**Hand-over after visit: disinfecting robot for hospital lobbies**

The customer makes air cleaners and sells through medical-equipment dealers, who install and repair with hand tools. Hospitals ask them for a robot that patrols lobbies and corridors, cleans the air with a filter and a closed plasma stage, and treats the floor beneath it with UV-C. They expect 200 a year.

**Use**
- At most 550 mm wide, 510 mm deep, 1,150 mm high and 65 kg.
- 0.8 m/s on the level. Climbs 1:12 ramps and holds there without power. Crosses 8 mm door sills.
- Stops before a stair edge at full speed, on a freshly mopped floor too.
- Does not tip when tilted 10 degrees any way with its wheels chocked.
- Four hours' work at an average of 170 W.
- After an emergency stop or a shutdown, staff can push it out of a doorway.
- Wiped daily with disinfectant; 15 to 30 °C.

**Safety**
- No 12 mm test finger reaches the fan or high voltage.
- Ozone at the outlet below 0.05 ppm.

**Must fit**
- The dealers' H13 cartridge: 250 mm outside, 170 mm inside, 280 mm tall with its seal. Its closed lower end has a groove 37 mm wide and 5 mm deep, which runs from the rim to a half round at the middle. A cleaner changes it without tools.
- The customer's dock: a floor tongue 80 mm wide and up to 23 mm high over its two upward contacts. These stand 32 mm apart on springs that yield 5 mm, and give 29.2 V at 7 A.

**Money and making**
- Works cost 5,500 EUR; all tooling together 25,000 EUR.
- We build it in our own plastics and sheet-metal shop. One fitter assembles each robot, and no single tool may cost more than 3,000 EUR.

# The design

**What the brief asks of the base**

I plan for 55 kg, or 540 N. A 1:12 ramp pulls back with 540/12 = 45 N, and rolling drag at 2% adds 11 N. On 150 mm wheels that is 56 × 0.075 / 2 = 2.1 N m each. Holding without power takes 1.7 N m each. The sill and the mopped floor are harder, because they depend on how much weight the driven tyres carry.

**Keeping the tyres down over a sill**

Two driven wheels on the middle line turn the robot on the spot, and four casters keep it upright. If all six were rigid, front casters on an 8 mm sill would lift the middle by 4 mm and the tyres would lose the floor. Sprung casters would cure that, but the body and the lidar's scan would then nod at every stop. So the casters are rigid and the wheels are sprung, with 10 mm of travel each way.

Each wheel carriage slides on two 10 mm rods under two springs of 58 N. With 3.9 kg of wheel and carriage, each tyre bears about 154 N. The pair grips with 308 × 0.6 = 185 N. The leading casters carry about 128 N when they trail, and an 8 mm step asks 0.89 of that from their 63 mm wheels: 114 N, or 4.3 N m a wheel.

Soft springs alone would let the body lean sideways. An 8 mm spring-steel roll bar joins the carriages and resists their difference with about 40 N/mm. The price is that a height difference of some 4 mm between the wheels unloads one tyre.

**Motors without gearboxes**

Only 91 mm lies between tyre and battery, and the carriage takes 30 of it. A geared 100 W motor in line, about 120 mm long, would run into the pack. A bought outer-rotor motor inside the wheel needs no reducer: it gives 3.5 N m rated and 8 N m peak at 102 rpm, which is 0.8 m/s. An 18 mm spring-applied brake of 3.2 N m fits beside the carriage.

The hub turns on two 6202 bearings. The fixed C45 axle is 15 mm thick with an 8 mm bore for the lead. If the whole robot lands on one tyre, 540 N × 51 mm over 304 mm³ gives 90 MPa at the carriage, and about 100 on the set screws' flat. Normalised C45 yields at some 305 MPa.

A tyre's outer corner lies about 236 mm from the robot's axis, outside the 230 mm skin. A bulge over each wheel covers it, and the rest of the base stays round.

**Stacking the air path**

Side by side, the filter and the fan in its bowl need 250 + 286 = 536 mm. That leaves 7 mm a side within 550, too little for a 20 mm post and a 3 mm skin. I stack them: filter, plasma cassette, ozone catalyst, fan, outlet. The stack ends at 1,038 mm. The fan draws through the filter and blows out all round under a raised cap. It needs 0.18 N m at 2,500 rpm, or 47 W, from a 60 W motor.

The top plate is also the fan's guard, with 6 mm slots. Below, the plasma stage stands on a plate with 8 mm slots. A coded switch tells the air board to cut the plasma when the door opens.

**A filter that a cleaner can seal**

The cartridge slides in through a rear door held by magnets, between posts 260 mm apart, until the end of its groove meets a 36 mm steel disc in the middle of its seat. Its foam must then be squeezed by a third. Clamps round the rim would be out of reach at the front, so one central M20 screw lifts the filter. The cleaner turns a 280 mm platen four turns, and a needle bearing lets the filter stand still. The foam measures 9,650 mm²; at an assumed 60 kPa it pushes back with 580 N, which asks about 9 N at the platen's rim. A shoulder screw stops the jack 1.5 mm past seating. How hard a strong hand can press the filter before that is to be measured, and the stop set to suit.

**Battery low, lidar in a neck**

The 25.6 V, 30 Ah pack stands between the wheels and leaves downward on its tray. A drawer to the rear would displace the wheel driver and need a large opening in the skirt.

The lidar looks through a slot round the front half, between base and drum. Four 20 mm steel spacers behind the slot's back wall carry the drum. The robot therefore sees well only forwards, and reverses slowly, to dock.

On a mopped floor (friction 0.2) the tyres brake at 0.2 × 308 / 55 = 1.1 m/s². From 0.8 m/s that takes 290 mm, or about 315 with reaction time. Three range sensors in the slot look down at 30 degrees and meet the floor about 390 mm ahead of the casters at the sides and 550 in the middle. At 34 degrees the sides would see only 340 mm ahead, 25 more than the stop takes. A flatter beam gets less light back from a wet floor, so the computer takes a lost reading for an edge.

**Covers without moulds**

An injection mould for a hood-sized cover costs far more than 3,000 EUR. Eleven pieces with double curves or deep sides are vacuum formed in ABS over plugs, then routed. That asks for draft, round corners and one open side. Door, grilles, skirts and slot lip curve one way only, so they are laser cut flat and bent hot over simple forms. Laser-cut ABS flanges, bonded inside in a jig, take the screws. Small fittings with awkward curves are sintered in PA12 and need no tool.

**A frame of flat plates**

Plates are laser cut; posts, pillars and spacers are sawn or turned bar. The bottom plate and caster shelves are steel, low down where mass helps. The decks are 5 mm aluminium. In steel, the three full discs would add about 11 kg and break the 65 kg limit. Carriages and rod blocks are milled from aluminium bar.

**Supply, stop and leads**

Either contact of the stop button cuts wheels, fan, plasma and UV, and the brakes close. A release switch behind the door lifts the brakes straight from the pack, ahead of the main switch. If the pack has cut off, a small reserve battery on the drum deck, under the platen, takes over. Pack and dock keep it charged. Computer, wheel driver, lidar, cameras, fan and plasma cassette are bought. One trunk runs up the right side outside the filter, through grommets; each wheel lead has a free length for the travel. No two sockets on the power board take the same plug.

**Building and servicing**

The fitter builds both drive units, sets them on the bottom plate, then adds shelves, casters, pillars and base deck. Front skirt, lidar and side panels follow, then the battery from below. The drum frame comes next, then fan and plasma stage, shells, cap, filter and door. With the rear skirt off, a dealer reaches the fuses and battery plug.

**Check against the brief**

- Size: met, 498 × 460 × 1,038 mm of 550 × 510 × 1,150; the feet will bring the depth near the 510 mm allowed.
- Mass: met at an estimated 55 of 65 kg; to be weighed.
- Speed: met, 0.8 m/s.
- Ramp: met, 2.1 of 3.5 N m driving and 1.7 of 3.2 N m braked. The tyres need a friction of 56/308 = 0.18, so a mopped ramp is to be tested.
- Sills: met by calculation square on. The casters ask 114 of 185 N, and each tyre then climbs with 154 N × 34 mm = 5.2 of 8 N m peak. That takes a friction of 0.5, where I count on 0.6, so a wet sill is to be tested. At an angle it is missed: one wheel stands up to 8 mm higher, and 4 unload the other tyre. How square it must come is to be tested. With a mopped floor's 0.2 it stalls: when the wheels turn and the lidar shows no headway, the computer backs off, waits ten minutes and tries again. Caught astride the sill, it calls staff to push it. The dealer marks every sill on the robot's map, and the computer takes it square on.
- Stair edge: met by calculation, about 315 of 390 mm on a wet floor. That covers a friction down to 0.16; to be tested.
- Tilt: met by calculation. With the centre of mass an estimated 338 mm up, it tips at 21 degrees; at 10 it may rock 4 more on its springs. A fore-and-aft push of some 55 N at the cap would still topple it, the price of a short base. That is a miss. Fixed feet must catch it front and rear, near the 510 mm limit and clear of sills, ramps and dock. The light strips under the skirts are in their way, and at the rear the dock's tongue and two cliff sensors too. Their place, their height and the push they withstand are to be worked out, and the customer must tell us how near the dock's body comes.
- Running time: 768 Wh × 0.9 / 170 W = 4.07 h, met by a new pack if the 170 W average holds; to be tested. Ageing soon takes those 2%, so we must fit a larger pack or ask the customer when to renew it.
- Pushing by hand: met on the level after a stop or normal shutdown, as it asks 11 N and the last tenth of charge lifts both 7 W brakes for five hours. Once the pack's own protection has cut off, the pack lifts nothing, and the reserve battery does it: 25.6 V × 0.6 Ah × 0.9 / 14 W = 1 h. Missed if the switch is left at push until both are empty; then the robot must be charged first. Missed over a sill too: the casters ask 114 N and the tyres 308 × 0.5 = 154 N, but 55 N at the cap topples it. Besides the feet, it needs a low place to push, still to be designed.
- Finger guard: met at the fan and plasma guards, with slots of 6 and 8 mm; the shrouded high-voltage plug behind the door is to be tested.
- Ozone: to be tested.
- Wiping and temperature: to be tested, above all on bonded ABS.
- Filter: met, 5 mm free each side, no tools.
- Dock: the tongue's way and the contact spacing are met, and the robot's contacts, 20 mm up, press the dock's down by 3 mm; charging is to be tested.
- UV-C: the lamp hangs 15 mm over the floor; dose and stray light are to be tested.
- Works cost and tooling: not costed. Formed and bent covers, flat plates and toolless small parts serve them. The eleven forming tools must average under 25,000 / 11 = 2,270 EUR. Their prices, the parts list and one fitter's hours at 200 a year are to be worked out before release.
- Dealer repair: changing the battery is a workshop job. The pack leaves downward, and dealers have hand tools only, with nothing to hang the robot from. So we give each dealer a padded cradle, in which two people lay it down and draw the pack out level; to be tested.

The model that follows does not yet have the feet or the low place to push. We will not release it until both are in, until the costs are worked out, and until feet, pushing place, sensor angle, reserve battery, the wait at wet sills, the square approach and the battery cradle are tested.

design.py (build123d, millimetres) builds the pieces and their assembly, and ends with product, the parts list, where each made piece names the folder of its shop programs. Part 1 of 4:

FILE: design.py
"""Mobile air-disinfecting robot: a sprung two-wheel base, a drum with filter, plasma stage and fan, and a raised cap.

The front is -y and the robot's left is +x. Azimuths count from +x toward +y.
"""

import functools
import math

from build123d import *


# Skin
RIM_R = 230  # base, sill, shoulder and cap
WALL = 3
SEAM = 1
BOND = 0.1  # glue line
LASER_BOND = 0.15  # glue line in a laser-cut opening
INSIDE_R = RIM_R - WALL - BOND

# Base covers
SKIRT_Z = 30
SIDE_AZ = 37  # the formed side panels meet the bent skirts this far before and behind the wheel axis
SKIRT_AZ = SIDE_AZ + 0.2
SLOT_Z = (226, 283)
SLOT_END_Y, SLOT_CORNER_R, CHEEK_END_Y = -25, 12, -10
LIP_END_Y = SLOT_END_Y - SLOT_CORNER_R - 1  # the lip runs the whole length of the slot
LIP_AZ, LIP_RIB_AZ = math.degrees(math.asin((SEAM - LIP_END_Y) / INSIDE_R)), 12
RIM_Z, REAR_RIM_Z = 299, 269  # lower edge of the drum, at the front and at the rear
DIP_Y = RIM_R * math.sin(math.radians(SIDE_AZ))
BULGE_X, BULGE_Z, BULGE_CROWN_R = 249, 122, 380
BULGE_FACE_R, BULGE_EDGE_R, BULGE_DRAFT = 90, 12, 22
VENT_Y, VENT_W, VENT_Z = 4, 3, (236, 282)
SONAR_X, SONAR_Y, SONAR_Z, SONAR_D = 221, 68, 260, 28
BEZEL_R, BEZEL_H = (16, 21), 12  # the boss round a sonar, at its face and at its foot
GUIDE_Z, GUIDE_AZ = (14, 58), 44  # the guides lap 28 behind the skirts, and bear on the bottom plate when pushed
STRIP_Z, STRIP_T, STRIP_LEAD_X, STRIP_NOTCH_D = (16, 24), 2, 56, 8  # the strips shine straight through the band under the skirt
GUIDE_WINDOW_AZ, GUIDE_WINDOW_Z, GATE_AZ = 3.2, (37, 45), 13  # half the window for a lug, and half the gate for the dock's tongue
LINER_Y, LINER_R, LINER_HALF = -100, 450, 29.2  # back wall of the slot: apex, radius, half angle

# Drum covers
WAIST_R, FRONT_Y = 221, 155
FRONT_ANGLES = (7, 59)  # where the flat front and the corner end, as angles of the normal
SILL_FRONT, SILL_SIDE = (322, 390), (340, 390)
BROW_FRONT, BROW_SIDE = (800, 882), (834, 882)
SHOULDER_Z, SHOULDER_R, TOP_SLOPE, OUTLET_R = 895, 25, 6, 185
BAND_Z = (395, 592)  # seams under and over the grilles, which are cut flat
HOLE_PITCH, ROW_PITCH, FIRST_ROW_Z, ROWS = 9.5, 12, 410, 15
HOLE_D, HOLE_STEP = 5, 0.2  # the holes shrink from row to row
BLANK_Z, BLANK_R = 542, 64
FRONT_COLUMNS, SIDE_COLUMNS, DOOR_COLUMNS = 67, 19, 31
DOOR_AZ, DOOR_TOP, DOOR_CORNER_R = 51, 860, 14  # bent from flat sheet, the door stays straight where the shoulder flares
DOOR_X = WAIST_R * math.cos(math.radians(DOOR_AZ))
SEAM_AZ = math.degrees(SEAM / 2 / WAIST_R)
NOTCH_W, NOTCH_H = 50, 18
STOP_Z, STOP_CUP_D, STOP_FLOOR_D, STOP_FLOOR_Y = 358, 56, 38, 206
WINDOW_L, WINDOW_H = 68, 14
WINDOW_Z = (350, 832, 880)
PANE_T, PANE_RECESS = 2, (0.8, 0.8, 2.6)
CAMERA_DEPTH, CAMERA_EAR_X = 18, 42

# What is bonded into the covers
LUG_T, LUG_W, SHORT_LUG_R, LONG_LUG_R = 6, 22, 210, 176
FLANGE_R, SIDE_FLANGE_R, SILL_FLANGE_R, SKIRT_SCREW_R = 212, 200, 215, 184
FORK_X, FORK_W, TONGUE_W, TONGUE_L = 210, 28, 8, 12  # the rear shell's edges plug into the front shell's
RIB_T, RIB_W, REAR_RIB_W, HEAD_RIB_Z = 10, 10, 20, 795
DOOR_RIB_T, DOOR_MAGNET_R = 6, 208
DOOR_MAGNET_AZ = (65, 115)
MAGNET_D, MAGNET_H = 10, 5

# Cap and outlet
CAP_Z, CAP_SEAM_Z, CAP_TOP_Z = 966, 990, 1038
CAP_DRAFT, PAN_EDGE_R, CAP_EDGE_R, CAP_EDGE_END = 1.5, 15, 24, 78
CAP_RING_R, CAP_RING_AZ, CAP_RING_Z, CAP_MAGNET_R = (203, INSIDE_R - 2 * BOND), 85, 984, 215
CARRIER_R, PAN_PAD_D, PAN_PAD_R, PAN_HOLE_D = 225, 36, 150, 100
CARRIER_T, CARRIER_HUB_R, CARRIER_SPOKE_W = 6, (55, 85), 40
CAP_EYE_W, CAP_EYE_R = 12, (208, 236)
MIC_Y, MIC_D = -168, 12
HALO_R, HALO_W, HALO_SLOTS, HALO_SLOT_AZ = 189, 10, 6, 54
NECK_R = (88, 124)
DISH_FLOOR_R, DISH_TOP_Z = 166, 920
PORTAL_R, PORTAL_CORNER_R = (90, 139), 8  # windows in the dish, over the top plate's grid
CORE_HOLE_D, CAP_POST_R, CAP_PILLAR_D = 116, 70, 14

# Frame
PLATE_R, STEEL_T, DECK_T = 222, 4, 5
FLOOR_Z = 38  # top of the bottom plate
SHELF_Z, SHELF_T = 90, 6
PILLAR_AF, PILLAR_L, STUD_L = 14, 104, 35
DOWEL_D, DOWEL_L, DOWEL_SEAT_D, DOWEL_HOLE_D, DOWEL_PROUD = 4, 12, 3.98, 4.1, 4  # ISO 2338
BASE_DECK_Z = SHELF_Z + SHELF_T + PILLAR_L
NECK_L, NECK_D, NECK_PILOT_D = 92, 20, 11
DRUM_DECK_Z = BASE_DECK_Z + DECK_T + NECK_L
DRUM_FLOOR_Z = DRUM_DECK_Z + DECK_T
POST_W, POST_X, POST_Y, POST_DOWEL = 20, 140, (-108, 112), (6, 6)
BULKHEAD_Z, BULKHEAD_R, BULKHEAD_FRONT, THROAT_D = 696, 202, -136, 238  # the plasma stage rises through the throat
GUARD_Z, GUARD_D, GUARD_SCREW_R, GUARD_EAR_W = BULKHEAD_Z - DECK_T, 254, 137, 18
GUARD_R, GUARD_SLOT_W, GUARD_SPOKE_W = (16, 29, 42, 55, 68, 81), 8, 5  # the guard passes air, but no finger
TOP_PLATE_Z = SHOULDER_Z
ANGLE_LEG, ANGLE_T, ANGLE_HOLE = 32, 4, 21
GROMMET_D, GROMMET_BORE, LEAD_D, LEAD_BORE, DRIVER_HOLE_D = 24, 19, 14, 11, 10
CLEAR, COUNTERSINK_D = {3: 3.4, 4: 4.5, 5: 5.5, 6: 6.6, 8: 9}, 9

# Wheels and suspension
WHEEL_D, WHEEL_W, TRACK = 150, 50, 402
AXLE_Z, WHEEL_X = WHEEL_D / 2, TRACK / 2 - WHEEL_W / 2
HUB_R, HUB_BORE_R, HUB_SCREW_R, HUB_BOSS_R = 64, 57, 60.5, 23
BEARING_BORE, BEARING_D, BEARING_W = 15, 35, 11  # 6202, sealed, with C3 play
BEARING_SEAT_R = BEARING_D / 2 - 0.01  # N7, as the outer rings turn
BEARING_U = (-4, 44)  # u runs outward along the axle, from the tyre's inner face
STATOR_U, STATOR_R, STATOR_SEAT_D, STATOR_FLAT = (16, 38), 50, 20, 9
AXLE_U, AXLE_BORE, AXLE_FLAT_U, AXLE_FLAT = (-60, 55), 8, (-53, -29), 6.5
SLEEVE_D, SLEEVE_BORE = 20, 15.1
CIRCLIP_D, CIRCLIP_T, GROOVE_D, GROOVE_U = 19, 1, 14.3, (-57.3, -56.2)  # DIN 471, 15 x 1
LEAD_SLOT_U, LEAD_SLOT_W = (7.5, 15.5), 7
BRAKE_U, BRAKE_D, BRAKE_BORE, BRAKE_SCREW_Y, BRAKE_THREAD_L = (-26, -8), 84, 44, 28, 11
ROTOR_U, ROTOR_D, HEX_U, HEX_AF = (-13, -10), 74, (-14, -8), 36
ROD_X, ROD_Y, ROD_D, ROD_HEAD_D = 135, 45, 10, 15
TRAVEL = 10
BLOCK_W, BLOCK_L, BLOCK_T, SOCKET_DEPTH, BLOCK_SCREW_Y, BLOCK_DOWEL_Y = 25, 124, 10, 5, 20, 56
BUFFER_D, BUFFER_T = 18, 3
CARRIAGE_Z, CARRIAGE_W, CARRIAGE_H = FLOOR_Z + BLOCK_T + BUFFER_T + TRAVEL, 30, 65
SET_SCREW_X, SET_SCREW_TOP, KEY_HOLE_D = 6, 36, 8
BUSH_D, BUSH_L = 19, 29  # LM10UU
SPRING_Z = (CARRIAGE_Z + CARRIAGE_H, BASE_DECK_Z - BLOCK_T)
SPRING_D, SPRING_WIRE, SPRING_COILS, SPRING_FREE = 25, 2.2, 7, 84
# The roll bar lets both wheels rise together, but resists their difference with 40 N/mm. So the tyres, not the casters, bear a push from the side:
# 60 N at the cap lean the robot 0.4 degrees, and the far tyre lifts at 80 N
ROLL_BAR_D, BAR_X, BAR_Y, BAR_Z, BAR_BEND_R, BAR_TIP_Y = 8, 103, 77, 108, 20, 8
EYE_Y, EYE_D, EYE_W, EYE_BALL_W, EYE_L, EYE_THREAD_L = 18, 24, 9, 12, 42, 25  # ISO 12240-4 rod end, M8
SADDLE, SADDLE_X, SADDLE_SCREW_Y = (12, 26, BAR_Z - SHELF_Z - SHELF_T), 76, 8.5
CASTER_X, CASTER_Y, CASTER_D, CASTER_TRAIL, CASTER_HOLES, CASTER_SWEEP_R = 97, 145, 63, 15, 23, 50

# Air path
FILTER_D, FILTER_BORE, FILTER_H, FILTER_RIM_H = 250, 170, 271, 6
FILTER_SEAL_D, FILTER_SEAL_T = (208, 176), 9  # the rim stops it at two thirds of its thickness
FILTER_Z = GUARD_Z - FILTER_RIM_H - FILTER_H
LIFT, LIFT_THREAD, LIFT_PITCH = 10, 20, 2.5  # four turns of the platen free the filter
PLATEN_R, PLATEN_SCREW_R, SCALLOPS, SCALLOP_R = 140, 26, 24, 12
THRUST_BORE, THRUST_D, THRUST_H, RACE_T = 25, 42, 4, 1  # AXK 2542 between two AS washers
SEAT_Z, SEAT_PLAY, KEEPER_D = FILTER_Z - DECK_T, 0.5, 36
FLANGE_D, FLANGE_T, SHANK_L, RELIEF_D = 60, 4, 40, 16.4
SPIGOT_D, SPIGOT_H = THRUST_BORE - 0.1, 2 * DECK_T + THRUST_H + SEAT_PLAY
SPINDLE_Z = SEAT_Z - THRUST_H - DECK_T - FLANGE_T
COLUMN_D, COLUMN_L, COLUMN_SCREW_X = 40, SPINDLE_Z - LIFT - DRUM_FLOOR_Z, 13
LIMIT_D, LIMIT_L, LIMIT_HEAD, LIMIT_KEY, LIMIT_THREAD, LIMIT_THREAD_L = 8, 30, (13, 5.5), 4, 6, 11  # ISO 7379 shoulder screw
OVERTRAVEL = 1.5  # the jack's stop lies this far past the filter's seating, for the frame's give and a short filter
CASSETTE_Z, CASSETTE_D, CASSETTE_H, CASSETTE_SCREW_R = BULKHEAD_Z, 200, 30, 109
CASSETTE_BORE, CASSETTE_GASKET_D, CASSETTE_GASKET_T, CASSETTE_REBATE, CASSETTE_EAR_T = 176, 192, 3, 2, 8
TRAY_D, TRAY_BORE, TRAY_H, CATALYST_H = 225, 198.2, 30, 24  # PVC pipe 225 x 13.4
GASKET_T, GASKET_SQUEEZED = 6, 4  # one on each rim of the tray, and as wide
BOWL_Z, BOWL_R, BOWL_FLANGE_R, BOWL_SCREW_R = 764, (135, 143), 162, 154
INLET_R, INLET_H, BOWL_LEAD_Z, BOWL_LEAD_D = (92, 74), 21, 876, 20
PROBE_AZ, PROBE_Z, PROBE_HOLE_D, PROBE_D = 115, 840, 16, 12  # the ozone sensor stands in the air that leaves the catalyst
CLIP_X, CLIP_DROP, CLIP_BORE, CLIP_FOOT, CLIP_T = (-82, -116), 11, 9, 8, 1.5
FAN_D, FAN_Z, FAN_SCREW_R, FAN_THREAD_L = 220, (783, 868), 29, 9
GRID_R, GRID_SLOT_W, SPOKE_W, GRID_RIB_W = (94, 104, 114, 124, 134), 6, 22, 5  # the top plate is the fan's guard: its 4 x 5 bars bear 200 N

# Electrics
BATTERY, PAD_T, PAD_SQUEEZED = (170, 126, 148), 6, 4
HATCH, BATTERY_TRAY = (222, 130), (240, 158)  # the pack comes out downward, on its tray
STRAP_W, STRAP_T, STRAP_Y, STRAP_FOOT = 24, 2, 45, 22
PACK_PLUG, PACK_PLUG_AT, PACK_SOCKET_DEPTH = (26, 30, 12), (55, 127), 10  # in the pack's rear face
LAMP, LAMP_POCKET, LAMP_REBATE, LAMP_LEAD = (230, 60, 15), (200, 40, 10), (206, 46, 3), (-92, 10)
UV_BOARD, UV_SCREWS_AT, THERMAL_PAD_T = (172, 34), ((70, 0), (30, 9)), 0.5
PORT, PORT_AT, CONTACT_X, CONTACT_D = (64, 44, 10), (0, 135), 16, 22  # dock contacts, underneath
COLLAR_D, COLLAR_H, CONTACT_PROUD, TERMINAL_REACH = 17.4, 8, 0.3, 18
SWITCH_AT, RELEASE_AT, RELEASE_L = (42, 168), (-42, 168), 30  # main switch and brake release, behind the door
BOX_Y, BOX_HOLES = 130, (45, 43)  # computer and wheel driver
LIDAR_Y, LIDAR_D, LIDAR_H, LIDAR_HOLES = -150, 72, 52, 30
LIDAR_STANDOFF_H = SLOT_Z[0] - WALL - BASE_DECK_Z - DECK_T
BOARD_T, STANDOFF_H = 1.6, 8
POWER_BOARD, POWER_AT = (170, 110), (0, 95)
AIR_BOARD, AIR_AT, AIR_TURN = (110, 60), (-152, -16), -90
CAP_BOARD, CAP_BOARD_AT, CAP_BOARD_SCREW_X = (70, 24), (0, 70), 30
POWER_PLUGS = {"battery": (14, 44), "switch": (54, 31), "charger": (74, -38), "driver": (2, -35), "stop": (-38, 8), "safe off": (-20, -24), "trunk": (-76, 24),
               "computer": (-76, -20), "uv": (-22, 47), "floor": (-36, 48), "green": (-64, 48), "release": (-5, 42), "brakes": (-5, 33.5), "reserve": (-58, 12)}
AIR_PLUGS = {"trunk": (-46, 8), "dust": (-34, -24), "ozone": (-18, -24), "fan": (-30, 22), "cap": (30, -24), "door": (34, 22), "plasma": (47, 4)}
CAP_PLUGS = {"lead": (-19, 0), "strip": (-9, 0), "microphone": (0, 0), "front": (9, 0), "rear": (19, 0)}
UV_PLUG, MAIN_FUSE_AT, SWITCH_PEGS = (-79, -10), (34, 46), (1.85, 10.73)  # Mini-Fit Sr.
SUPPLY_AT, DUST_AT, IMU_AT, SPEAKER_AT = (165, 0), (-165, -16), (0, -40), (0, -110)
RESERVE, RESERVE_AT = (64, 58, 40), (75, 20)  # lifts the brakes when the pack has cut off; it stands under the lowered platen
FLOOR_SWITCH_AT, REAR_SENSOR_AT = (0, 97), (0, 170)
# The edge sensors look through the lidar slot at the floor 390 mm or more ahead of the casters; from 0.8 m/s the robot stops in 235, on mopped tile (mu 0.2) in 315
EDGE_SENSOR_AZ, EDGE_SENSOR_R, EDGE_SENSOR, EDGE_SENSOR_DIP = (-50, -90, -130), 190, (20, 14, 20), 30
DOOR_SWITCH, DOOR_SWITCH_AZ, DOOR_SWITCH_R, ACTUATOR_AZ = (24, 14, 11), 126.5, 194, (123, 128.5)
EARS = {"cliff": 15, "supply": 55, "dust": 31, "imu": 21, "speaker": 42, "door": 8, "reserve": 38}  # half the distance between two screws


def polar(r, azimuth):
    return (r * math.cos(math.radians(azimuth)), r * math.sin(math.radians(azimuth)))


def circle_of(r, count, start=0):
    return [polar(r, start + k * 360 / count) for k in range(count)]


def both(*points):
    """Each point on the left, then on the right."""
    return [(s * x, y) for x, y in points for s in (1, -1)]


def four(x, y, centre=(0, 0)):
    return [(centre[0] + i * x, centre[1] + j * y) for j in (-1, 1) for i in (1, -1)]


def pair(centre, half, azimuth=0):
    dx, dy = polar(half, azimuth)
    return [(centre[0] + s * dx, centre[1] + s * dy) for s in (1, -1)]


def placed(points, centre, turn=0):
    """Points of a board that is turned and set down with its middle on centre."""
    return [tuple(Vector(centre) + Vector(p).rotate(Axis.Z, turn))[:2] for p in points]


# Hole patterns
SHELF_PILLARS = [(0, 190), *both((148, 97))]
PILLARS = [(-x, -y) for x, y in SHELF_PILLARS] + SHELF_PILLARS
SHELF_CASTERS = both((CASTER_X, CASTER_Y))
CASTERS = [(-x, -y) for x, y in SHELF_CASTERS] + SHELF_CASTERS
SHELF_CASTER_SCREWS = [p for c in SHELF_CASTERS for p in four(CASTER_HOLES, CASTER_HOLES, c)]
SHELF_BOX_SCREWS = four(*BOX_HOLES, (0, BOX_Y))
SADDLES = both((SADDLE_X, BAR_Y))
SADDLE_SCREWS = [p for c in SADDLES for p in pair(c, SADDLE_SCREW_Y, 90)]
REAR_LEADS = both((30, 190))
STRIP_LEAD_Y = math.sqrt(PLATE_R**2 - STRIP_LEAD_X**2)
RODS = [(s * ROD_X, j * ROD_Y) for s in (1, -1) for j in (-1, 1)]
BLOCK_SCREWS, BLOCK_DOWELS = four(ROD_X, BLOCK_SCREW_Y), four(ROD_X, BLOCK_DOWEL_Y)
STRAP_SCREW_X = BATTERY[0] / 2 + STRAP_T + 14
STRAP_SCREWS = four(STRAP_SCREW_X, STRAP_Y)
HATCH_SCREWS = [(x, y) for y in (-72, 72) for x in (-60, 0, 60)]
LAMP_SCREWS, UV_HOLES = four(109, 22), both(*UV_SCREWS_AT)
UV_SCREWS = [(x, -y) for x, y in UV_HOLES]  # the board hangs upside down
CLIFFS = four(180, 94) + both((55, 200))  # they lead the casters by 26 mm or more in reverse, which is held to 0.2 m/s and stops in 22
FLOOR_SENSORS = [*CLIFFS, FLOOR_SWITCH_AT, REAR_SENSOR_AT]
FLOOR_SENSOR_SCREWS = [p for c in FLOOR_SENSORS for p in pair(c, EARS["cliff"])]
EDGE_SENSORS = [polar(EDGE_SENSOR_R, a) for a in EDGE_SENSOR_AZ]
EDGE_SENSOR_SCREWS = [p for c, a in zip(EDGE_SENSORS, EDGE_SENSOR_AZ) for p in pair(c, EARS["cliff"], a + 90)]
CONTACTS, PORT_SCREWS = pair(PORT_AT, CONTACT_X), pair(PORT_AT, 16, 90)
NECKS = both((110, -62), (110, 128))
POSTS = both(*((POST_X, y) for y in POST_Y))
POST_DOWELS = placed(POSTS, POST_DOWEL)
ANGLE_SCREWS = [(x, y - math.copysign(POST_W / 2 + ANGLE_HOLE, y)) for x, y in POSTS]
COLUMN_SCREWS = pair((0, 0), COLUMN_SCREW_X, 90)
PLATEN_SCREWS = circle_of(PLATEN_SCREW_R, 3)
LIDAR_SCREWS = four(LIDAR_HOLES, LIDAR_HOLES, (0, LIDAR_Y))
POWER_HOLES = four(POWER_BOARD[0] / 2 - 5, POWER_BOARD[1] / 2 - 5) + pair((0, 0), POWER_BOARD[1] / 2 - 5, 90)
AIR_HOLES, CAP_BOARD_HOLES = four(AIR_BOARD[0] / 2 - 5, AIR_BOARD[1] / 2 - 5), both((CAP_BOARD_SCREW_X, 0))
POWER_SCREWS, AIR_SCREWS, CAP_BOARD_SCREWS = placed(POWER_HOLES, POWER_AT), placed(AIR_HOLES, AIR_AT, AIR_TURN), placed(CAP_BOARD_HOLES, CAP_BOARD_AT)
IMU_SCREWS, SPEAKER_SCREWS = pair(IMU_AT, EARS["imu"]), pair(SPEAKER_AT, EARS["speaker"])
SUPPLY_SCREWS, DUST_SCREWS = pair(SUPPLY_AT, EARS["supply"], 90), pair(DUST_AT, EARS["dust"], 90)
RESERVE_SCREWS = pair(RESERVE_AT, EARS["reserve"], 90)
DOOR_SWITCH_SCREWS = pair(polar(DOOR_SWITCH_R, DOOR_SWITCH_AZ), EARS["door"], DOOR_SWITCH_AZ + 90)
CLIP_SCREWS = [(x - CLIP_FOOT, 0) for x in CLIP_X]
CASSETTE_SCREWS, GUARD_SCREWS = circle_of(CASSETTE_SCREW_R, 4, 45), circle_of(GUARD_SCREW_R, 4, 45)
BOWL_SCREWS = circle_of(BOWL_SCREW_R, 6)
FAN_SCREWS = circle_of(FAN_SCREW_R, 4, 45)
CAP_POSTS, OUTLET_SCREWS = circle_of(CAP_POST_R, 4, 45), circle_of(CAP_POST_R, 4)
CAP_MAGNETS, PAN_PADS = circle_of(CAP_MAGNET_R, 4, 45), circle_of(PAN_PAD_R, 4, 45)
CAP_DOWEL_AZ = 60
CAP_DOWELS = four(*polar(CAP_MAGNET_R, CAP_DOWEL_AZ))
CAP_LEAD = (-51, 0)
TRUNK, SENSOR_WAY = (-165, 62), (-60, -40)
PACK_WAY, LAMP_WAY = both((65, 178))
FRONT_WAY = (-60, -76)
BASE_DECK_WAYS = [*both((106, 0)), *REAR_LEADS, (0, LIDAR_Y), PACK_WAY, LAMP_WAY, FRONT_WAY]
DRUM_DECK_WAYS = [TRUNK, SENSOR_WAY, *placed([POWER_PLUGS["stop"]], POWER_AT)]

# Cover fixings, by azimuth. The low lugs are screwed from below, at the rim; all flanges from above
SKIRT_LUGS = {"Left panel": (-33, 33), "Right panel": (147, 213), "Front skirt": (-40.5, -90, -139.5), "Rear skirt": (40.5, 90, 139.5)}
LOW_LUGS = [a for azimuths in SKIRT_LUGS.values() for a in azimuths]
SIDE_FLANGE_AZ, SKIRT_FLANGE_AZ = (-28, 28), (58, 122)
HIGH_SCREWS = [polar(r, turn + a) for r, turns, azimuths in ((SHORT_LUG_R, (0, 180), SIDE_FLANGE_AZ), (SKIRT_SCREW_R, (180, 0), SKIRT_FLANGE_AZ)) for turn in turns for a in azimuths]
LIP_SCREWS = [polar(SHORT_LUG_R, a) for a in (-21, -48, -90, -132, -159)]
SILL_LUGS = (-9, -171, 66, 114)  # two in each shell, the rear ones in the door's opening
HOOD_FLANGE_SPAN, HOOD_FLANGE_AZ, HOOD_FLANGE_TURNS = 75, (9, 66), (180, 285, 0, 105)
HOOD_LUGS = [turn + a for turn in HOOD_FLANGE_TURNS for a in HOOD_FLANGE_AZ]

BELOW = (Align.CENTER, Align.CENTER, Align.MAX)
ABOVE = (Align.CENTER, Align.CENTER, Align.MIN)
FAR = 1200


# Features that many pieces share


def holes(points, d):
    """Through holes along z, in the part that is being built."""
    with Locations(*points):
        Cylinder(d / 2, 2 * FAR, mode=Mode.SUBTRACT)


def disc(d, z0, z1, mode=Mode.ADD, at=((0, 0),)):
    with Locations(*((x, y, z0) for x, y in at)):
        Cylinder(d / 2, z1 - z0, align=ABOVE, mode=mode)


def block(x, y, z, mode=Mode.ADD):
    """A box between three pairs of coordinates."""
    with Locations((x[0], y[0], z[0])):
        Box(x[1] - x[0], y[1] - y[0], z[1] - z[0], align=(Align.MIN,) * 3, mode=mode)


def profile(points, plane=Plane.XZ):
    """A closed outline; a third number rounds that corner."""
    with BuildSketch(plane) as sketch:
        Polygon(*(p[:2] for p in points), align=None)
        for p in points:
            if len(p) > 2:
                fillet(sketch.vertices().sort_by_distance((*p[:2], 0))[0], p[2])
    return sketch.sketch


def sector(r0, r1, az0, az1, z=0):
    with BuildSketch(Plane.XY.offset(z)) as sketch:
        with BuildLine():
            for r in (r0, r1):
                ThreePointArc(polar(r, az0), polar(r, (az0 + az1) / 2), polar(r, az1))
            for az in (az0, az1):
                Line(polar(r0, az), polar(r1, az))
        make_face()
    return sketch.sketch


def arc_slots(radii, width, count, span, start):
    with BuildSketch() as sketch:
        for r in radii:
            for k in range(count):
                az = start + k * 360 / count
                SlotArc(Edge.make_three_point_arc(*(polar(r, az + s * span / 2) for s in (-1, 0, 1))), width)
    return sketch.sketch


def hexagon(across_flats, z0, z1, mode=Mode.ADD):
    with BuildSketch(Plane.XY.offset(z0)) as sketch:
        RegularPolygon(across_flats / 2, 6, major_radius=False)
    return extrude(sketch.sketch, z1 - z0, mode=mode)


def ring(outer_d, inner_d, height):
    with BuildPart() as part:
        disc(outer_d, 0, height)
        holes([(0, 0)], inner_d)
    return part.part


def turned(points):
    with BuildPart() as part:
        revolve(profile(points), Axis.Z)
    return part.part


def folded(path, thickness, width):
    """A strip bent along its middle line (x, z), with inside radii of one thickness."""
    with BuildPart() as part:
        with BuildSketch(Plane.XZ):
            with BuildLine():
                FilletPolyline(*path, radius=1.5 * thickness)
            trace(line_width=thickness)
        extrude(amount=width / 2, both=True)
    return part.part


# The drum's form


def ease(z, span):
    t = min(max((z - span[0]) / (span[1] - span[0]), 0), 1)
    return t * t * (3 - 2 * t)


def side_r(z):
    return RIM_R - (RIM_R - WAIST_R) * (ease(z, SILL_SIDE) - ease(z, BROW_SIDE))


def front_r(z):
    return RIM_R - (RIM_R - FRONT_Y) * (ease(z, SILL_FRONT) - ease(z, BROW_FRONT))


def lean(curve, z):
    return math.atan((curve(z + 0.01) - curve(z - 0.01)) / 0.02)


def under(curve, z, depth):
    """The radius at height z of a face that lies depth under the skin."""
    foot = z
    for _ in range(30):
        foot = z - depth * math.sin(lean(curve, foot))
    return curve(foot) - depth * math.cos(lean(curve, foot))


def front_arcs(side, front):
    """Centre, radius and azimuths of the five arcs of the drum's front half, from right to left."""
    flat, corner = (math.radians(a) for a in FRONT_ANGLES)
    reach = (side - front) / (1 - math.sin(corner) * math.tan(flat / 2) - math.cos(corner))
    corner_r, x, y = side - reach, reach * math.sin(corner), -reach * math.cos(corner)
    flat_r = corner_r + x / math.sin(flat)
    a, b = FRONT_ANGLES
    return [((0, 0), side, 180, 270 - b), ((-x, y), corner_r, 270 - b, 270 - a), ((0, flat_r - front), flat_r, 270 - a, 270 + a),
            ((x, y), corner_r, 270 + a, 270 + b), ((0, 0), side, 270 + b, 360)]


def front_section(z, depth=0):
    side = under(side_r, z, depth)
    with BuildSketch(Plane.XY.offset(z)) as sketch:
        with BuildLine():
            for centre, r, az0, az1 in front_arcs(side, under(front_r, z, depth)):
                CenterArc(centre, r, az0, az1 - az0)
            Line((side, 0), (-side, 0))
        make_face()
    return sketch.sketch


def steps(span, count=14):
    return [span[0] + (span[1] - span[0]) * k / count for k in range(count + 1)]


def shoulder(depth):
    """Start, middle and end of the shoulder's round, and the point where the top meets the axis."""
    x, r = RIM_R - SHOULDER_R, SHOULDER_R - depth
    arc = [(x + u, SHOULDER_Z + v) for u, v in (polar(r, a) for a in (0, 45, 90 - TOP_SLOPE))]
    return [*arc, (0, arc[2][1] + arc[2][0] * math.tan(math.radians(TOP_SLOPE)))]


def round_profile(z0, depth):
    """The drum's side, from z0 to its top."""
    with BuildSketch(Plane.XZ) as sketch:
        with BuildLine():
            last = (under(side_r, z0, depth), z0)
            Line((0, z0), last)
            for span in (SILL_SIDE, BROW_SIDE):
                if span[0] > z0:
                    points = [(under(side_r, z, depth), z) for z in steps(span, 6)]
                    Line(last, points[0])
                    Spline(*points, tangents=((0, 1), (0, 1)))
                    last = points[-1]
            *arc, top = shoulder(depth)
            Line(last, arc[0])
            ThreePointArc(*arc)
            Polyline(arc[2], top, (0, z0))
        make_face()
    return sketch.sketch


@functools.cache
def rear_body(depth):
    with BuildPart() as part:
        revolve(round_profile(REAR_RIM_Z - 10, depth), Axis.Z, 180)
    return part.part


@functools.cache
def sill_body(depth):
    with BuildPart() as part:
        loft([front_section(z, depth) for z in steps(SILL_FRONT)])
        extrude(front_section(SILL_FRONT[0], depth), 40, dir=(0, 0, -1))
        extrude(front_section(SILL_FRONT[1], depth), 20, dir=(0, 0, 1))
    return part.part


@functools.cache
def brow_body(depth):
    with BuildPart() as part:
        loft([front_section(z, depth) for z in steps(BROW_FRONT)])
        extrude(front_section(BROW_FRONT[0], depth), BROW_FRONT[0] - BAND_Z[1] + 10, dir=(0, 0, -1))
        revolve(round_profile(BROW_FRONT[1], depth), -Axis.Z, 180)
    return part.part


def window_plane(z):
    """On the skin at a camera window, with its z outward."""
    a = lean(front_r, z)
    return Plane((0, -front_r(z), z), x_dir=(1, 0, 0), z_dir=(0, -math.cos(a), -math.sin(a)))


def cut_windows(heights):
    with BuildSketch(*(window_plane(z) for z in heights)) as slots:
        SlotOverall(WINDOW_L, WINDOW_H)
    extrude(slots.sketch, 9, both=True, mode=Mode.SUBTRACT)


def intake_holes(columns, blank=False):
    """Distance along the skin from the panel's middle, height and diameter of each hole."""
    found = []
    for column in range(-(columns // 2), columns // 2 + 1):
        for row in range(ROWS):
            s, z = column * HOLE_PITCH, FIRST_ROW_Z + ROW_PITCH * (row + (column + 1) % 2 / 2)
            if not (blank and math.hypot(s, min(z - BLANK_Z, 0)) < BLANK_R):
                found.append((s, z, HOLE_D - row * HOLE_STEP))
    return found


def on_front(s):
    """Point and azimuth of the normal, s along the waist from the middle of the front."""
    arcs = front_arcs(WAIST_R, FRONT_Y)
    s += sum(r * math.radians(az1 - az0) for _, r, az0, az1 in arcs) / 2
    for centre, r, az0, az1 in arcs:
        if s <= r * math.radians(az1 - az0):
            az = az0 + math.degrees(s / r)
            return Vector(centre) + Vector(polar(r, az)), az
        s -= r * math.radians(az1 - az0)


def on_round(middle):
    return lambda s: (Vector(polar(WAIST_R, az := middle + math.degrees(s / WAIST_R))), az)


def perforate(pattern, place):
    drills = []
    for s, z, d in pattern:
        point, az = place(s)
        normal = Vector(polar(1, az))
        drills.append(Solid.make_cylinder(d / 2, WALL + 2, Plane(point + normal + Vector(0, 0, z), z_dir=-normal)))
    add(drills, mode=Mode.SUBTRACT, clean=False)


# Drum covers


def make_front_sill():
    with BuildPart() as part:
        add(sill_body(0))
        add(sill_body(WALL), mode=Mode.SUBTRACT)
        block((-FAR, FAR), (-FAR, -SEAM / 2), (RIM_Z, BAND_Z[0] - SEAM / 2), Mode.INTERSECT)
        cut_windows(WINDOW_Z[:1])
    return part.part


def make_front_hood():
    with BuildPart() as part:
        add(brow_body(0))
        add(brow_body(WALL), mode=Mode.SUBTRACT)
        block((-FAR, FAR), (-FAR, -SEAM / 2), (BAND_Z[1] + SEAM / 2, FAR), Mode.INTERSECT)
        disc(2 * OUTLET_R, SHOULDER_Z, FAR, Mode.SUBTRACT)
        cut_windows(WINDOW_Z[1:])
    return part.part


def make_front_grille():
    with BuildPart() as part:
        extrude(front_section(BAND_Z[0] + SEAM / 2), BAND_Z[1] - BAND_Z[0] - SEAM, dir=(0, 0, 1))
        extrude(front_section(BAND_Z[0], WALL), BAND_Z[1] - BAND_Z[0], dir=(0, 0, 1), mode=Mode.SUBTRACT)
        block((-FAR, FAR), (-SEAM / 2, FAR), (0, FAR), Mode.SUBTRACT)
        perforate(intake_holes(FRONT_COLUMNS, blank=True), on_front)
    return part.part


def make_rear_sill():
    with BuildPart() as part:
        add(rear_body(0))
        add(rear_body(WALL), mode=Mode.SUBTRACT)
        top = BAND_Z[0] - SEAM / 2
        side_view = [(SEAM / 2, RIM_Z), (DIP_Y, REAR_RIM_Z), (FAR, REAR_RIM_Z), (FAR, top), (SEAM / 2, top)]
        extrude(profile(side_view, Plane.YZ), FAR, both=True, mode=Mode.INTERSECT)
        with BuildSketch(Plane.XZ), Locations((0, STOP_Z)):
            Circle(STOP_CUP_D / 2)
        extrude(amount=-FAR, mode=Mode.SUBTRACT)
    return part.part


def door_opening():
    x, top, r = DOOR_X + SEAM / 2, DOOR_TOP + SEAM, DOOR_CORNER_R + SEAM
    half = [(x, BAND_Z[1] - 20), (x, top, r), (NOTCH_W / 2, top), (NOTCH_W / 2, top + NOTCH_H, 8)]
    return half + [(-p[0], *p[1:]) for p in reversed(half)]


def make_rear_hood():
    with BuildPart() as part:
        add(rear_body(0))
        add(rear_body(WALL), mode=Mode.SUBTRACT)
        block((-FAR, FAR), (SEAM / 2, FAR), (BAND_Z[1] + SEAM / 2, FAR), Mode.INTERSECT)
        disc(2 * OUTLET_R, SHOULDER_Z, FAR, Mode.SUBTRACT)
        extrude(profile(door_opening()), FAR, dir=(0, 1, 0), mode=Mode.SUBTRACT)
    return part.part


def make_side_grille():
    with BuildPart() as part:
        extrude(sector(WAIST_R - WALL, WAIST_R, SEAM_AZ, DOOR_AZ - SEAM_AZ, BAND_Z[0] + SEAM / 2), BAND_Z[1] - BAND_Z[0] - SEAM, dir=(0, 0, 1))
        perforate(intake_holes(SIDE_COLUMNS), on_round(DOOR_AZ / 2))
    return part.part


def make_door():
    with BuildPart() as part:
        extrude(sector(WAIST_R - WALL, WAIST_R, DOOR_AZ + SEAM_AZ, 180 - DOOR_AZ - SEAM_AZ, BAND_Z[0] + SEAM / 2), DOOR_TOP - BAND_Z[0] - SEAM / 2, dir=(0, 0, 1))
        fillet(part.edges().filter_by(GeomType.LINE).group_by(Axis.Z)[-1], DOOR_CORNER_R + 5)
        perforate(intake_holes(DOOR_COLUMNS), on_round(90))
    return part.part


def make_front_rib():
    """Bonded behind a seam of the front grille"""
    with BuildPart() as part:
        extrude(front_section(BAND_Z[0], WALL + BOND), RIB_T / 2, both=True)
        extrude(front_section(BAND_Z[0], WALL + RIB_W), RIB_T, both=True, mode=Mode.SUBTRACT)
        block((-FAR, FAR), (-2, FAR), (0, FAR), Mode.SUBTRACT)
    return part.part


def make_rear_rib():
    """Ties the rear shell together across the door, and stops the door"""
    with BuildPart() as part:
        extrude(sector(WAIST_R - WALL - REAR_RIB_W, WAIST_R - WALL - BOND, 0.5, 179.5), RIB_T, dir=(0, 0, 1))
        holes([polar(DOOR_MAGNET_R, a) for a in DOOR_MAGNET_AZ], MAGNET_D + 2 * LASER_BOND)
    return part.part


def make_side_rib():
    with BuildPart() as part:
        extrude(sector(WAIST_R - WALL - RIB_W, WAIST_R - WALL - BOND, 0.5, DOOR_AZ - 0.5), RIB_T, dir=(0, 0, 1))
    return part.part


def make_door_rib():
    with BuildPart() as part:
        extrude(sector(WAIST_R - WALL - REAR_RIB_W, WAIST_R - WALL - BOND, DOOR_AZ + 5, 175 - DOOR_AZ), DOOR_RIB_T, dir=(0, 0, 1))
        holes([polar(DOOR_MAGNET_R, a) for a in DOOR_MAGNET_AZ], MAGNET_D + 2 * LASER_BOND)
    return part.part


def make_short_lug():
    """A bonded block"""
    with BuildPart() as part:
        with BuildSketch():
            SlotCenterPoint((50, 0), (0, 0), LUG_W)
            with Locations((-SHORT_LUG_R, 0)):
                Circle(INSIDE_R, mode=Mode.INTERSECT)
        extrude(amount=LUG_T)
        holes([(0, 0)], 5)  # takes an M4 heat-set insert
    return part.part


def flange(inner_r, az0, az1, screw_r, azimuths, hole_d=CLEAR[4]):
    """Bonded along a cover from edge to edge, which sets its azimuth; lobes reach in to its screws"""
    with BuildPart() as part:
        with BuildSketch():
            add(sector(inner_r, INSIDE_R, az0, az1))
            for az in azimuths if screw_r < inner_r else ():
                with Locations(Rot(0, 0, az) * Pos((screw_r + inner_r) / 2, 0)):
                    SlotCenterToCenter(inner_r - screw_r, LUG_W)
        extrude(amount=LUG_T)
        holes([polar(screw_r, az) for az in azimuths], hole_d)
    return part.part


def make_side_flange():
    return flange(SIDE_FLANGE_R, 1 - SIDE_AZ, SIDE_AZ - 1, SHORT_LUG_R, SIDE_FLANGE_AZ)


def make_skirt_flange():
    return flange(FLANGE_R, SKIRT_AZ, 180 - SKIRT_AZ, SKIRT_SCREW_R, SKIRT_FLANGE_AZ)


def make_hood_flange():
    return flange(FLANGE_R, 0.5, HOOD_FLANGE_SPAN - 0.5, LONG_LUG_R, HOOD_FLANGE_AZ, 5)  # for M4 heat-set inserts


def make_front_sill_flange():
    with BuildPart() as part:
        add(flange(SILL_FLANGE_R, 180.5, 359.5, LONG_LUG_R, SILL_LUGS[:2]))
        with BuildSketch(), Locations(*both((FORK_X, -2))):
            Rectangle(FORK_W, 2 * TONGUE_L + 4, align=(Align.CENTER, Align.MAX))
        extrude(amount=LUG_T)
        with BuildSketch(), Locations(*both((FORK_X, 0))):
            Rectangle(TONGUE_W + 0.4, 2 * TONGUE_L + 2)
        extrude(amount=LUG_T, mode=Mode.SUBTRACT)
    return part.part


def make_rear_sill_flange():
    a, b = TONGUE_W / 2, FORK_W / 2
    half = [(b, 20), (b, 2), (a, 2), (a, 4 - TONGUE_L), (a - 2, -TONGUE_L)]
    tongue = profile(half + [(-x, y) for x, y in reversed(half)], Plane.XY)
    with BuildPart() as part:
        add(flange(SILL_FLANGE_R, 0.6, 179.4, LONG_LUG_R, SILL_LUGS[2:]))
        for x, _ in both((FORK_X, 0)):
            extrude(Pos(x, 0) * tongue, LUG_T, dir=(0, 0, 1))
    return part.part


def make_camera_window():
    with BuildPart() as part:
        with BuildSketch():
            SlotOverall(WINDOW_L - 2 * LASER_BOND, WINDOW_H - 2 * LASER_BOND)
        extrude(amount=-PANE_T)
    return part.part


def camera_holder(z, body):
    """A frame that follows the inside of the shell"""
    back = window_plane(z).offset(-CAMERA_DEPTH)
    with BuildPart() as part:
        with BuildSketch(back):
            RectangleRounded(96, 24, 4)
            Rectangle(73, 17, mode=Mode.SUBTRACT)
        extrude(amount=CAMERA_DEPTH + 4)
        add(body(WALL + BOND), mode=Mode.INTERSECT)
        with BuildSketch(back), Locations(*both((CAMERA_EAR_X, 0))):
            Circle(2.3 / 2)
        extrude(amount=8, mode=Mode.SUBTRACT)
    return part.part


def make_sill_camera_holder():
    return camera_holder(WINDOW_Z[0], sill_body)


def make_brow_camera_holder():
    return camera_holder(WINDOW_Z[1], brow_body)


def make_top_camera_holder():
    return camera_holder(WINDOW_Z[2], brow_body)


def rear_plane(y, z):
    """Facing the rear, with its y upward."""
    return Plane((0, y, z), x_dir=(-1, 0, 0), z_dir=(0, 1, 0))


def make_stop_cup():
    """Its mouth flares out into the skin."""
    floor, r = rear_plane(STOP_FLOOR_Y, STOP_Z), STOP_CUP_D / 2
    hollow = turned([(0, 0), (STOP_FLOOR_D / 2, 0, 2), (STOP_FLOOR_D / 2 + 3, 12, 12), (r - 1.2, 20, 3), (r - 1.2, 40), (0, 40)])
    with BuildPart() as part:
        with BuildSketch(floor.offset(-WALL)):
            Circle(r - 2 * BOND)
        extrude(amount=40)
        with BuildSketch(floor.offset(8)):
            Circle(r + 3)
        add(extrude(amount=30, mode=Mode.PRIVATE) & rear_body(WALL + BOND))  # bonding flange
        add(rear_body(0), mode=Mode.INTERSECT)
        add(floor * hollow, mode=Mode.SUBTRACT)
        with BuildSketch(floor):
            Circle(22.3 / 2)  # IEC 60947-5-1 panel hole
        extrude(amount=-WALL, mode=Mode.SUBTRACT)
    return part.part


def make_finger_cup():
    z = DOOR_TOP + SEAM
    with BuildPart() as part:
        block((-NOTCH_W / 2 - 7, NOTCH_W / 2 + 7), (200, RIM_R), (z + 1, z + NOTCH_H + 7))
        add(rear_body(WALL + BOND), mode=Mode.INTERSECT)
        block((-NOTCH_W / 2, NOTCH_W / 2), (203, RIM_R), (z, z + NOTCH_H), Mode.SUBTRACT)
    return part.part


# Cap and outlet


def cap_top_profile(depth, z0):
    draft = math.radians(CAP_DRAFT)
    centre = Vector(RIM_R - BOND - CAP_EDGE_R, CAP_SEAM_Z + 4)
    arc = [centre + Vector(polar(CAP_EDGE_R - depth, a)) for a in (CAP_DRAFT, 40, CAP_EDGE_END)]
    edge = centre + Vector(polar(CAP_EDGE_R, CAP_EDGE_END))
    foot = (arc[0].X + (arc[0].Y - z0) * math.tan(draft), z0)
    with BuildSketch(Plane.XZ) as sketch:
        with BuildLine():
            Polyline((0, CAP_TOP_Z - depth), (0, z0), foot, arc[0])
            ThreePointArc(*arc)
            crown_r = (edge.X**2 + (CAP_TOP_Z - edge.Y) ** 2) / (2 * (CAP_TOP_Z - edge.Y))
            RadiusArc(arc[2], (0, CAP_TOP_Z - depth), depth - crown_r)
        make_face()
    return sketch.sketch


def cap_eyes(play=0):
    with BuildSketch() as sketch, Locations(*((0, s * sum(CAP_EYE_R) / 2) for s in (-1, 1))):
        RectangleRounded(CAP_EYE_W - 2 * play, CAP_EYE_R[1] - CAP_EYE_R[0] - 2 * play, 3.5 - play)
    return sketch.sketch


def make_cap_top():
    with BuildPart() as part:
        revolve(cap_top_profile(0, CAP_SEAM_Z + SEAM / 2), Axis.Z)
        revolve(cap_top_profile(WALL, CAP_SEAM_Z - 2), Axis.Z, mode=Mode.SUBTRACT)
        extrude(cap_eyes(), FAR, mode=Mode.SUBTRACT)
    return part.part


def cup_profile(floor_z, top_z, floor_r, top_r, corner_r, depth=0, past=0):
    """A formed cup with a flat floor, or the face depth inside it, run on past its rim."""
    slope = math.atan2(top_r - floor_r, top_z - floor_z)
    r = lambda z: floor_r + (z - floor_z) * math.tan(slope) - depth / math.cos(slope)
    return profile([(0, floor_z + depth), (r(floor_z + depth), floor_z + depth, corner_r - depth), (r(top_z + past), top_z + past), (0, top_z + past)])


PAN = (CAP_Z, CAP_SEAM_Z - SEAM / 2, RIM_R + BOND - (CAP_SEAM_Z - CAP_Z) * math.tan(math.radians(CAP_DRAFT)), RIM_R + BOND, PAN_EDGE_R)
DISH = (TOP_PLATE_Z + DECK_T, DISH_TOP_Z, DISH_FLOOR_R, OUTLET_R - SEAM, 8)
NECK = (DISH[0] + WALL, CAP_Z, *NECK_R, 8)


def cup(sizes):
    with BuildPart() as part:
        revolve(cup_profile(*sizes), Axis.Z)
        revolve(cup_profile(*sizes, WALL, 1), Axis.Z, mode=Mode.SUBTRACT)
        holes(CAP_POSTS, CAP_PILLAR_D + 1)
    return part.part


def make_cap_pan():
    with BuildPart() as part:
        add(cup(PAN))
        extrude(arc_slots([HALO_R], HALO_W, HALO_SLOTS, HALO_SLOT_AZ, 30), FAR, mode=Mode.SUBTRACT)
        holes([(0, MIC_Y)], MIC_D)
        holes([(0, 0)], PAN_HOLE_D)
    return part.part


def dish_windows():
    with BuildSketch() as sketch:
        Circle(PORTAL_R[1])
        Circle(PORTAL_R[0], mode=Mode.SUBTRACT)
        for turn in (0, 90):
            Rectangle(FAR, SPOKE_W, rotation=turn, mode=Mode.SUBTRACT)
        fillet(sketch.vertices(), PORTAL_CORNER_R)
    return sketch.sketch


def make_outlet_dish():
    with BuildPart() as part:
        add(cup(DISH))
        extrude(dish_windows(), FAR, dir=(0, 0, 1), mode=Mode.SUBTRACT)
        holes([(0, 0)], CORE_HOLE_D)
        holes(OUTLET_SCREWS, CLEAR[4])
    return part.part


def make_outlet_neck():
    """Turns the air outward under the cap."""
    with BuildPart() as part:
        add(cup(NECK))
        holes([(0, 0)], CORE_HOLE_D)
        holes(OUTLET_SCREWS, CLEAR[4])
    return part.part


def make_cap_ring():
    """One of two halves, which bend to the formed top; the radial slots centre it on the dowels, whatever it has shrunk"""
    with BuildPart() as part:
        with BuildSketch():
            add(sector(*CAP_RING_R, -CAP_RING_AZ, CAP_RING_AZ))
            with Locations(*(Rot(0, 0, s * CAP_DOWEL_AZ) * Pos(CAP_MAGNET_R, 0) for s in (1, -1))):
                SlotOverall(DOWEL_D + 5, DOWEL_D + 0.6, mode=Mode.SUBTRACT)
        extrude(amount=LUG_T)
        holes([p for p in CAP_MAGNETS if p[0] > 0], MAGNET_D + 2 * LASER_BOND)
    return part.part


def make_pan_pad():
    """Hangs the pan under the carrier, whose rim stands 2 mm clear of it"""
    with BuildPart() as part:
        disc(PAN_PAD_D, 0, CAP_RING_Z - CAP_Z - WALL)
    return part.part


CARRIER_TAPS = {3: CAP_BOARD_SCREWS}


def make_cap_carrier():
    """Takes a hand's weight on the cap to the pillars"""
    with BuildPart() as part:
        with BuildSketch():
            Circle(CARRIER_R)
            Circle(CAP_RING_R[0], mode=Mode.SUBTRACT)
            Circle(CARRIER_HUB_R[1])
            for turn in (45, 135):
                Rectangle(CAP_RING_R[0] + CARRIER_R, CARRIER_SPOKE_W, rotation=turn)
            Circle(CARRIER_HUB_R[0], mode=Mode.SUBTRACT)
        extrude(amount=CARRIER_T)
        holes(CAP_POSTS, CLEAR[6])
        holes(CAP_MAGNETS, MAGNET_D + 2 * LASER_BOND)
        holes(CAP_DOWELS, DOWEL_SEAT_D)
        tapped(CARRIER_TAPS)
    return part.part


def make_blue_light_ring():
    return ring(2 * HALO_R + HALO_W + 10, 2 * HALO_R - HALO_W - 10, 3)


# Base covers

SIDE_EDGE_X = RIM_R * math.cos(math.radians(SIDE_AZ))


def bulge_profile(depth):
    """Half of the wheel bulge's section: x across the robot, and the distance from the bulge's middle."""
    centre, turn = Vector(BULGE_X - BULGE_CROWN_R, 0), math.degrees(math.asin(BULGE_FACE_R / BULGE_CROWN_R))
    crown = [centre + Vector(polar(BULGE_CROWN_R - depth, a)) for a in (0, turn / 2, turn)]
    corner = centre + Vector(polar(BULGE_CROWN_R - BULGE_EDGE_R, turn))
    edge = [corner + Vector(polar(BULGE_EDGE_R - depth, a)) for a in (45, 90 - BULGE_DRAFT)]
    foot = edge[1] + Vector(polar(45, 180 - BULGE_DRAFT))
    with BuildSketch(Plane.XY.offset(BULGE_Z)) as sketch:
        with BuildLine():
            ThreePointArc(*crown)
            ThreePointArc(crown[2], *edge)
            Polyline(edge[1], foot, (170, foot.Y - 12), (170, 0), crown[0])
        make_face()
    return sketch.sketch

@functools.cache
def side_body(depth, past=4):
    with BuildPart() as bulge:
        revolve(bulge_profile(depth), Axis((0, 0, BULGE_Z), (1, 0, 0)), 90)
        revolve(bulge_profile(depth), Axis((BULGE_X - BULGE_CROWN_R, 0, BULGE_Z), (0, 1, 0)), 22)
        mirror(about=Plane.XZ)
    with BuildPart() as part:
        with Locations(Rot(0, 0, 180)):
            disc(2 * (RIM_R - depth), SKIRT_Z - past, RIM_Z + past)
        add(bulge.part)
        block((SIDE_EDGE_X - 6, FAR), (-FAR, FAR), (SKIRT_Z - past, FAR), Mode.INTERSECT)
    return part.part


def slot_notch(play=0):
    low, high, end, r = SLOT_Z[0] + play, SLOT_Z[1] - play, SLOT_END_Y - play, SLOT_CORNER_R - play
    return [(-RIM_R, low), (end, low, r), (end, high, r), (LIP_END_Y, high), (LIP_END_Y, RIM_Z), (-RIM_R, RIM_Z)]


@functools.cache
def make_left_panel():
    with BuildPart() as part:
        add(side_body(0))
        add(side_body(WALL), mode=Mode.SUBTRACT)
        block((SIDE_EDGE_X, FAR), (-FAR, FAR), (SKIRT_Z, RIM_Z - SEAM), Mode.INTERSECT)
        with BuildSketch(Plane.YZ):
            add(profile(slot_notch(), Plane.XY))
            Polygon((0, RIM_Z - SEAM), (2 * DIP_Y, 2 * REAR_RIM_Z - RIM_Z - SEAM), (2 * DIP_Y, RIM_Z - SEAM), align=None)
            with Locations(*both((VENT_Y, sum(VENT_Z) / 2))):
                SlotOverall(VENT_Z[1] - VENT_Z[0], VENT_W, rotation=90)
            with Locations((SONAR_Y, SONAR_Z)):
                Circle(SONAR_D / 2)
        extrude(amount=FAR, mode=Mode.SUBTRACT)
    return part.part


def make_right_panel():
    with BuildPart() as part:
        add(mirror(make_left_panel(), Plane.YZ, mode=Mode.PRIVATE))
    return part.part


def make_sonar_bezel():
    """A crescent round the sonar's rear edge, which runs out into the side panel."""
    (top, foot), bore = BEZEL_R, SONAR_D / 2 + BOND
    boss = turned([(bore, 0), (top, 0, 1), (top + 1, -BEZEL_H / 2, 8), (foot, -BEZEL_H), (bore, -BEZEL_H)])
    with BuildPart() as part:
        add(Pos(SONAR_X, SONAR_Y) * Rot(0, 90, 0) * boss)
        disc(2 * (RIM_R + BOND), -foot - 1, foot + 1, Mode.SUBTRACT)
    return part.part


def make_slot_cheek():
    """Blends the slot's back wall out into the skin, and laps behind the side panel."""
    half, skin = (SLOT_Z[1] - SLOT_Z[0]) / 2 - 2 * BOND, lambda y, depth=0: (math.sqrt((RIM_R - depth) ** 2 - y * y), y)
    front, back = (Vector(0, LINER_Y + LINER_R) + Vector(polar(r, 270.05 + LINER_HALF)) for r in (LINER_R, LINER_R - WALL))
    with BuildPart() as room:
        disc(2 * INSIDE_R, -half, half)
        extrude(Pos(0, 0, -sum(SLOT_Z) / 2) * profile(slot_notch(2 * BOND), Plane.YZ), FAR, dir=(1, 0, 0))
    with BuildPart() as part:
        with BuildSketch():
            with BuildLine():
                RadiusArc(front, skin(SLOT_END_Y), -2 * SLOT_CORNER_R)
                Polyline(skin(SLOT_END_Y), skin(CHEEK_END_Y), skin(CHEEK_END_Y, 2 * WALL), back, front)
            make_face()
        extrude(amount=half, both=True)
        add(room.part, mode=Mode.INTERSECT)
    return part.part


def wrap(outer_r, az0, az1, z0, z1, thickness=WALL):
    with BuildPart() as part:
        extrude(sector(outer_r - thickness, outer_r, az0, az1, z0), z1 - z0, dir=(0, 0, 1))
    return part.part


def make_front_skirt():
    return wrap(RIM_R, 180 + SKIRT_AZ, 360 - SKIRT_AZ, SKIRT_Z, SLOT_Z[0])


def make_slot_lip():
    return wrap(RIM_R, 180 + LIP_AZ, 360 - LIP_AZ, SLOT_Z[1], RIM_Z - SEAM)


def make_lip_rib():
    """Backs the lip from end to end, and is screwed to the drum deck"""
    with BuildPart() as part:
        with BuildSketch():
            add(sector(SHORT_LUG_R - LUG_W / 2, INSIDE_R, 180 + LIP_RIB_AZ, 360 - LIP_RIB_AZ))
            with Locations((0, LINER_Y + LINER_R)):
                Circle(LINER_R + SEAM, mode=Mode.SUBTRACT)
        extrude(amount=LUG_T, dir=(0, 0, 1))
        holes(LIP_SCREWS, 5)  # for M4 heat-set inserts
        holes([p for p in HIGH_SCREWS[:4] if p[1] < 0], DRIVER_HOLE_D)
    return part.part


def make_floor_rib():
    """Bonded in the front skirt, it carries the floor of the slot"""
    return wrap(INSIDE_R, 181 + SKIRT_AZ, 359 - SKIRT_AZ, 0, LUG_T, REAR_RIB_W)


def make_rear_skirt():
    return wrap(RIM_R, SKIRT_AZ, 180 - SKIRT_AZ, SKIRT_Z, REAR_RIM_Z - SEAM)


def light_guide(half_az, span):
    with BuildPart() as part:
        add(wrap(INSIDE_R, GUIDE_AZ, 180 - GUIDE_AZ, *GUIDE_Z))
        add(wrap(RIM_R, 90 - half_az, 90 + half_az, *span, 3 * WALL), mode=Mode.SUBTRACT)
    return part.part


GATE_Z = (GUIDE_Z[0] - 1, GUIDE_WINDOW_Z[1])


def make_green_light_guide():
    return light_guide(GUIDE_WINDOW_AZ, GUIDE_WINDOW_Z)


def make_rear_light_guide():
    """The dock's tongue, 80 wide and up to 23 high, passes through its gate to the contacts"""
    return light_guide(GATE_AZ, GATE_Z)


def light_strip(az1):
    return wrap(INSIDE_R - WALL, GUIDE_AZ + 2, az1, *STRIP_Z, STRIP_T)


SLOT_WALL_Z = (BASE_DECK_Z + DECK_T + LUG_T + 1, DRUM_DECK_Z - SEAM)


def make_slot_wall():
    """About its own centre of curvature."""
    return wrap(LINER_R, 270 - LINER_HALF, 270 + LINER_HALF, *SLOT_WALL_Z)


def make_slot_floor():
    with BuildPart() as part:
        with BuildSketch():
            Circle(RIM_R - WALL - 0.5)
            with Locations((0, LINER_Y + LINER_R)):
                Circle(LINER_R + BOND, mode=Mode.SUBTRACT)
        extrude(amount=WALL)
        holes(LIDAR_SCREWS, CLEAR[3])
        holes([(0, LIDAR_Y)], 16)
        holes([p for p in HIGH_SCREWS if p[1] < 0], DRIVER_HOLE_D)
    return part.part


# Frame


def lug_holes(azimuths, r):
    return [polar(r, a) for a in azimuths]


BOTTOM_TAPS = {3: FLOOR_SENSOR_SCREWS + PORT_SCREWS, 4: HATCH_SCREWS}
BATTERY_TRAY_TAPS = {4: LAMP_SCREWS + STRAP_SCREWS}
SHELF_TAPS = {4: SHELF_BOX_SCREWS + SADDLE_SCREWS, 5: SHELF_CASTER_SCREWS}
BASE_DECK_TAPS = {3: POWER_SCREWS + IMU_SCREWS + LIDAR_SCREWS, 4: HIGH_SCREWS}
DRUM_DECK_TAPS = {3: SPEAKER_SCREWS + EDGE_SENSOR_SCREWS + RESERVE_SCREWS, 4: lug_holes(SILL_LUGS, LONG_LUG_R)}
BULKHEAD_TAPS = {3: AIR_SCREWS + SUPPLY_SCREWS + DUST_SCREWS + DOOR_SWITCH_SCREWS, 4: GUARD_SCREWS}
TOP_TAPS = {3: CLIP_SCREWS, 4: BOWL_SCREWS + OUTLET_SCREWS}


def tapped(taps):
    for size, points in taps.items():
        holes(points, size)


def make_bottom_plate():
    with BuildPart() as part:
        with BuildSketch() as outline:
            Circle(PLATE_R)
            with Locations(*CASTERS):
                Circle(CASTER_SWEEP_R, mode=Mode.SUBTRACT)
            with Locations(*(Pos(x, y) * Rot(0, 0, math.degrees(math.atan2(y, x))) for x, y in CASTERS)):
                Rectangle(100, 64, align=(Align.MIN, Align.CENTER), mode=Mode.SUBTRACT)
            with Locations(*both((WHEEL_X - 7 + 50, 0))):
                RectangleRounded(100, WHEEL_D + 4, 8, mode=Mode.SUBTRACT)
            fillet([v for v in outline.vertices() if math.hypot(v.X, v.Y) > PLATE_R - 1 and abs(v.Y) > 1], 3)
            with Locations(*both((ROD_X + BLOCK_W / 2 + 1 + 25, 0))):
                RectangleRounded(50, BRAKE_D - 8, 4, mode=Mode.SUBTRACT)
            RectangleRounded(*HATCH, 5, mode=Mode.SUBTRACT)
        extrude(amount=STEEL_T)
        holes(PILLARS + BLOCK_SCREWS, CLEAR[6])
        holes(RODS, 11)
        holes(lug_holes(LOW_LUGS, SHORT_LUG_R), CLEAR[4])
        holes(BLOCK_DOWELS, DOWEL_HOLE_D)
        holes(FLOOR_SENSORS, LEAD_D)
        holes(CONTACTS, COLLAR_D + 0.6)
        holes(four(STRIP_LEAD_X, STRIP_LEAD_Y), STRIP_NOTCH_D)
        tapped(BOTTOM_TAPS)
    return part.part
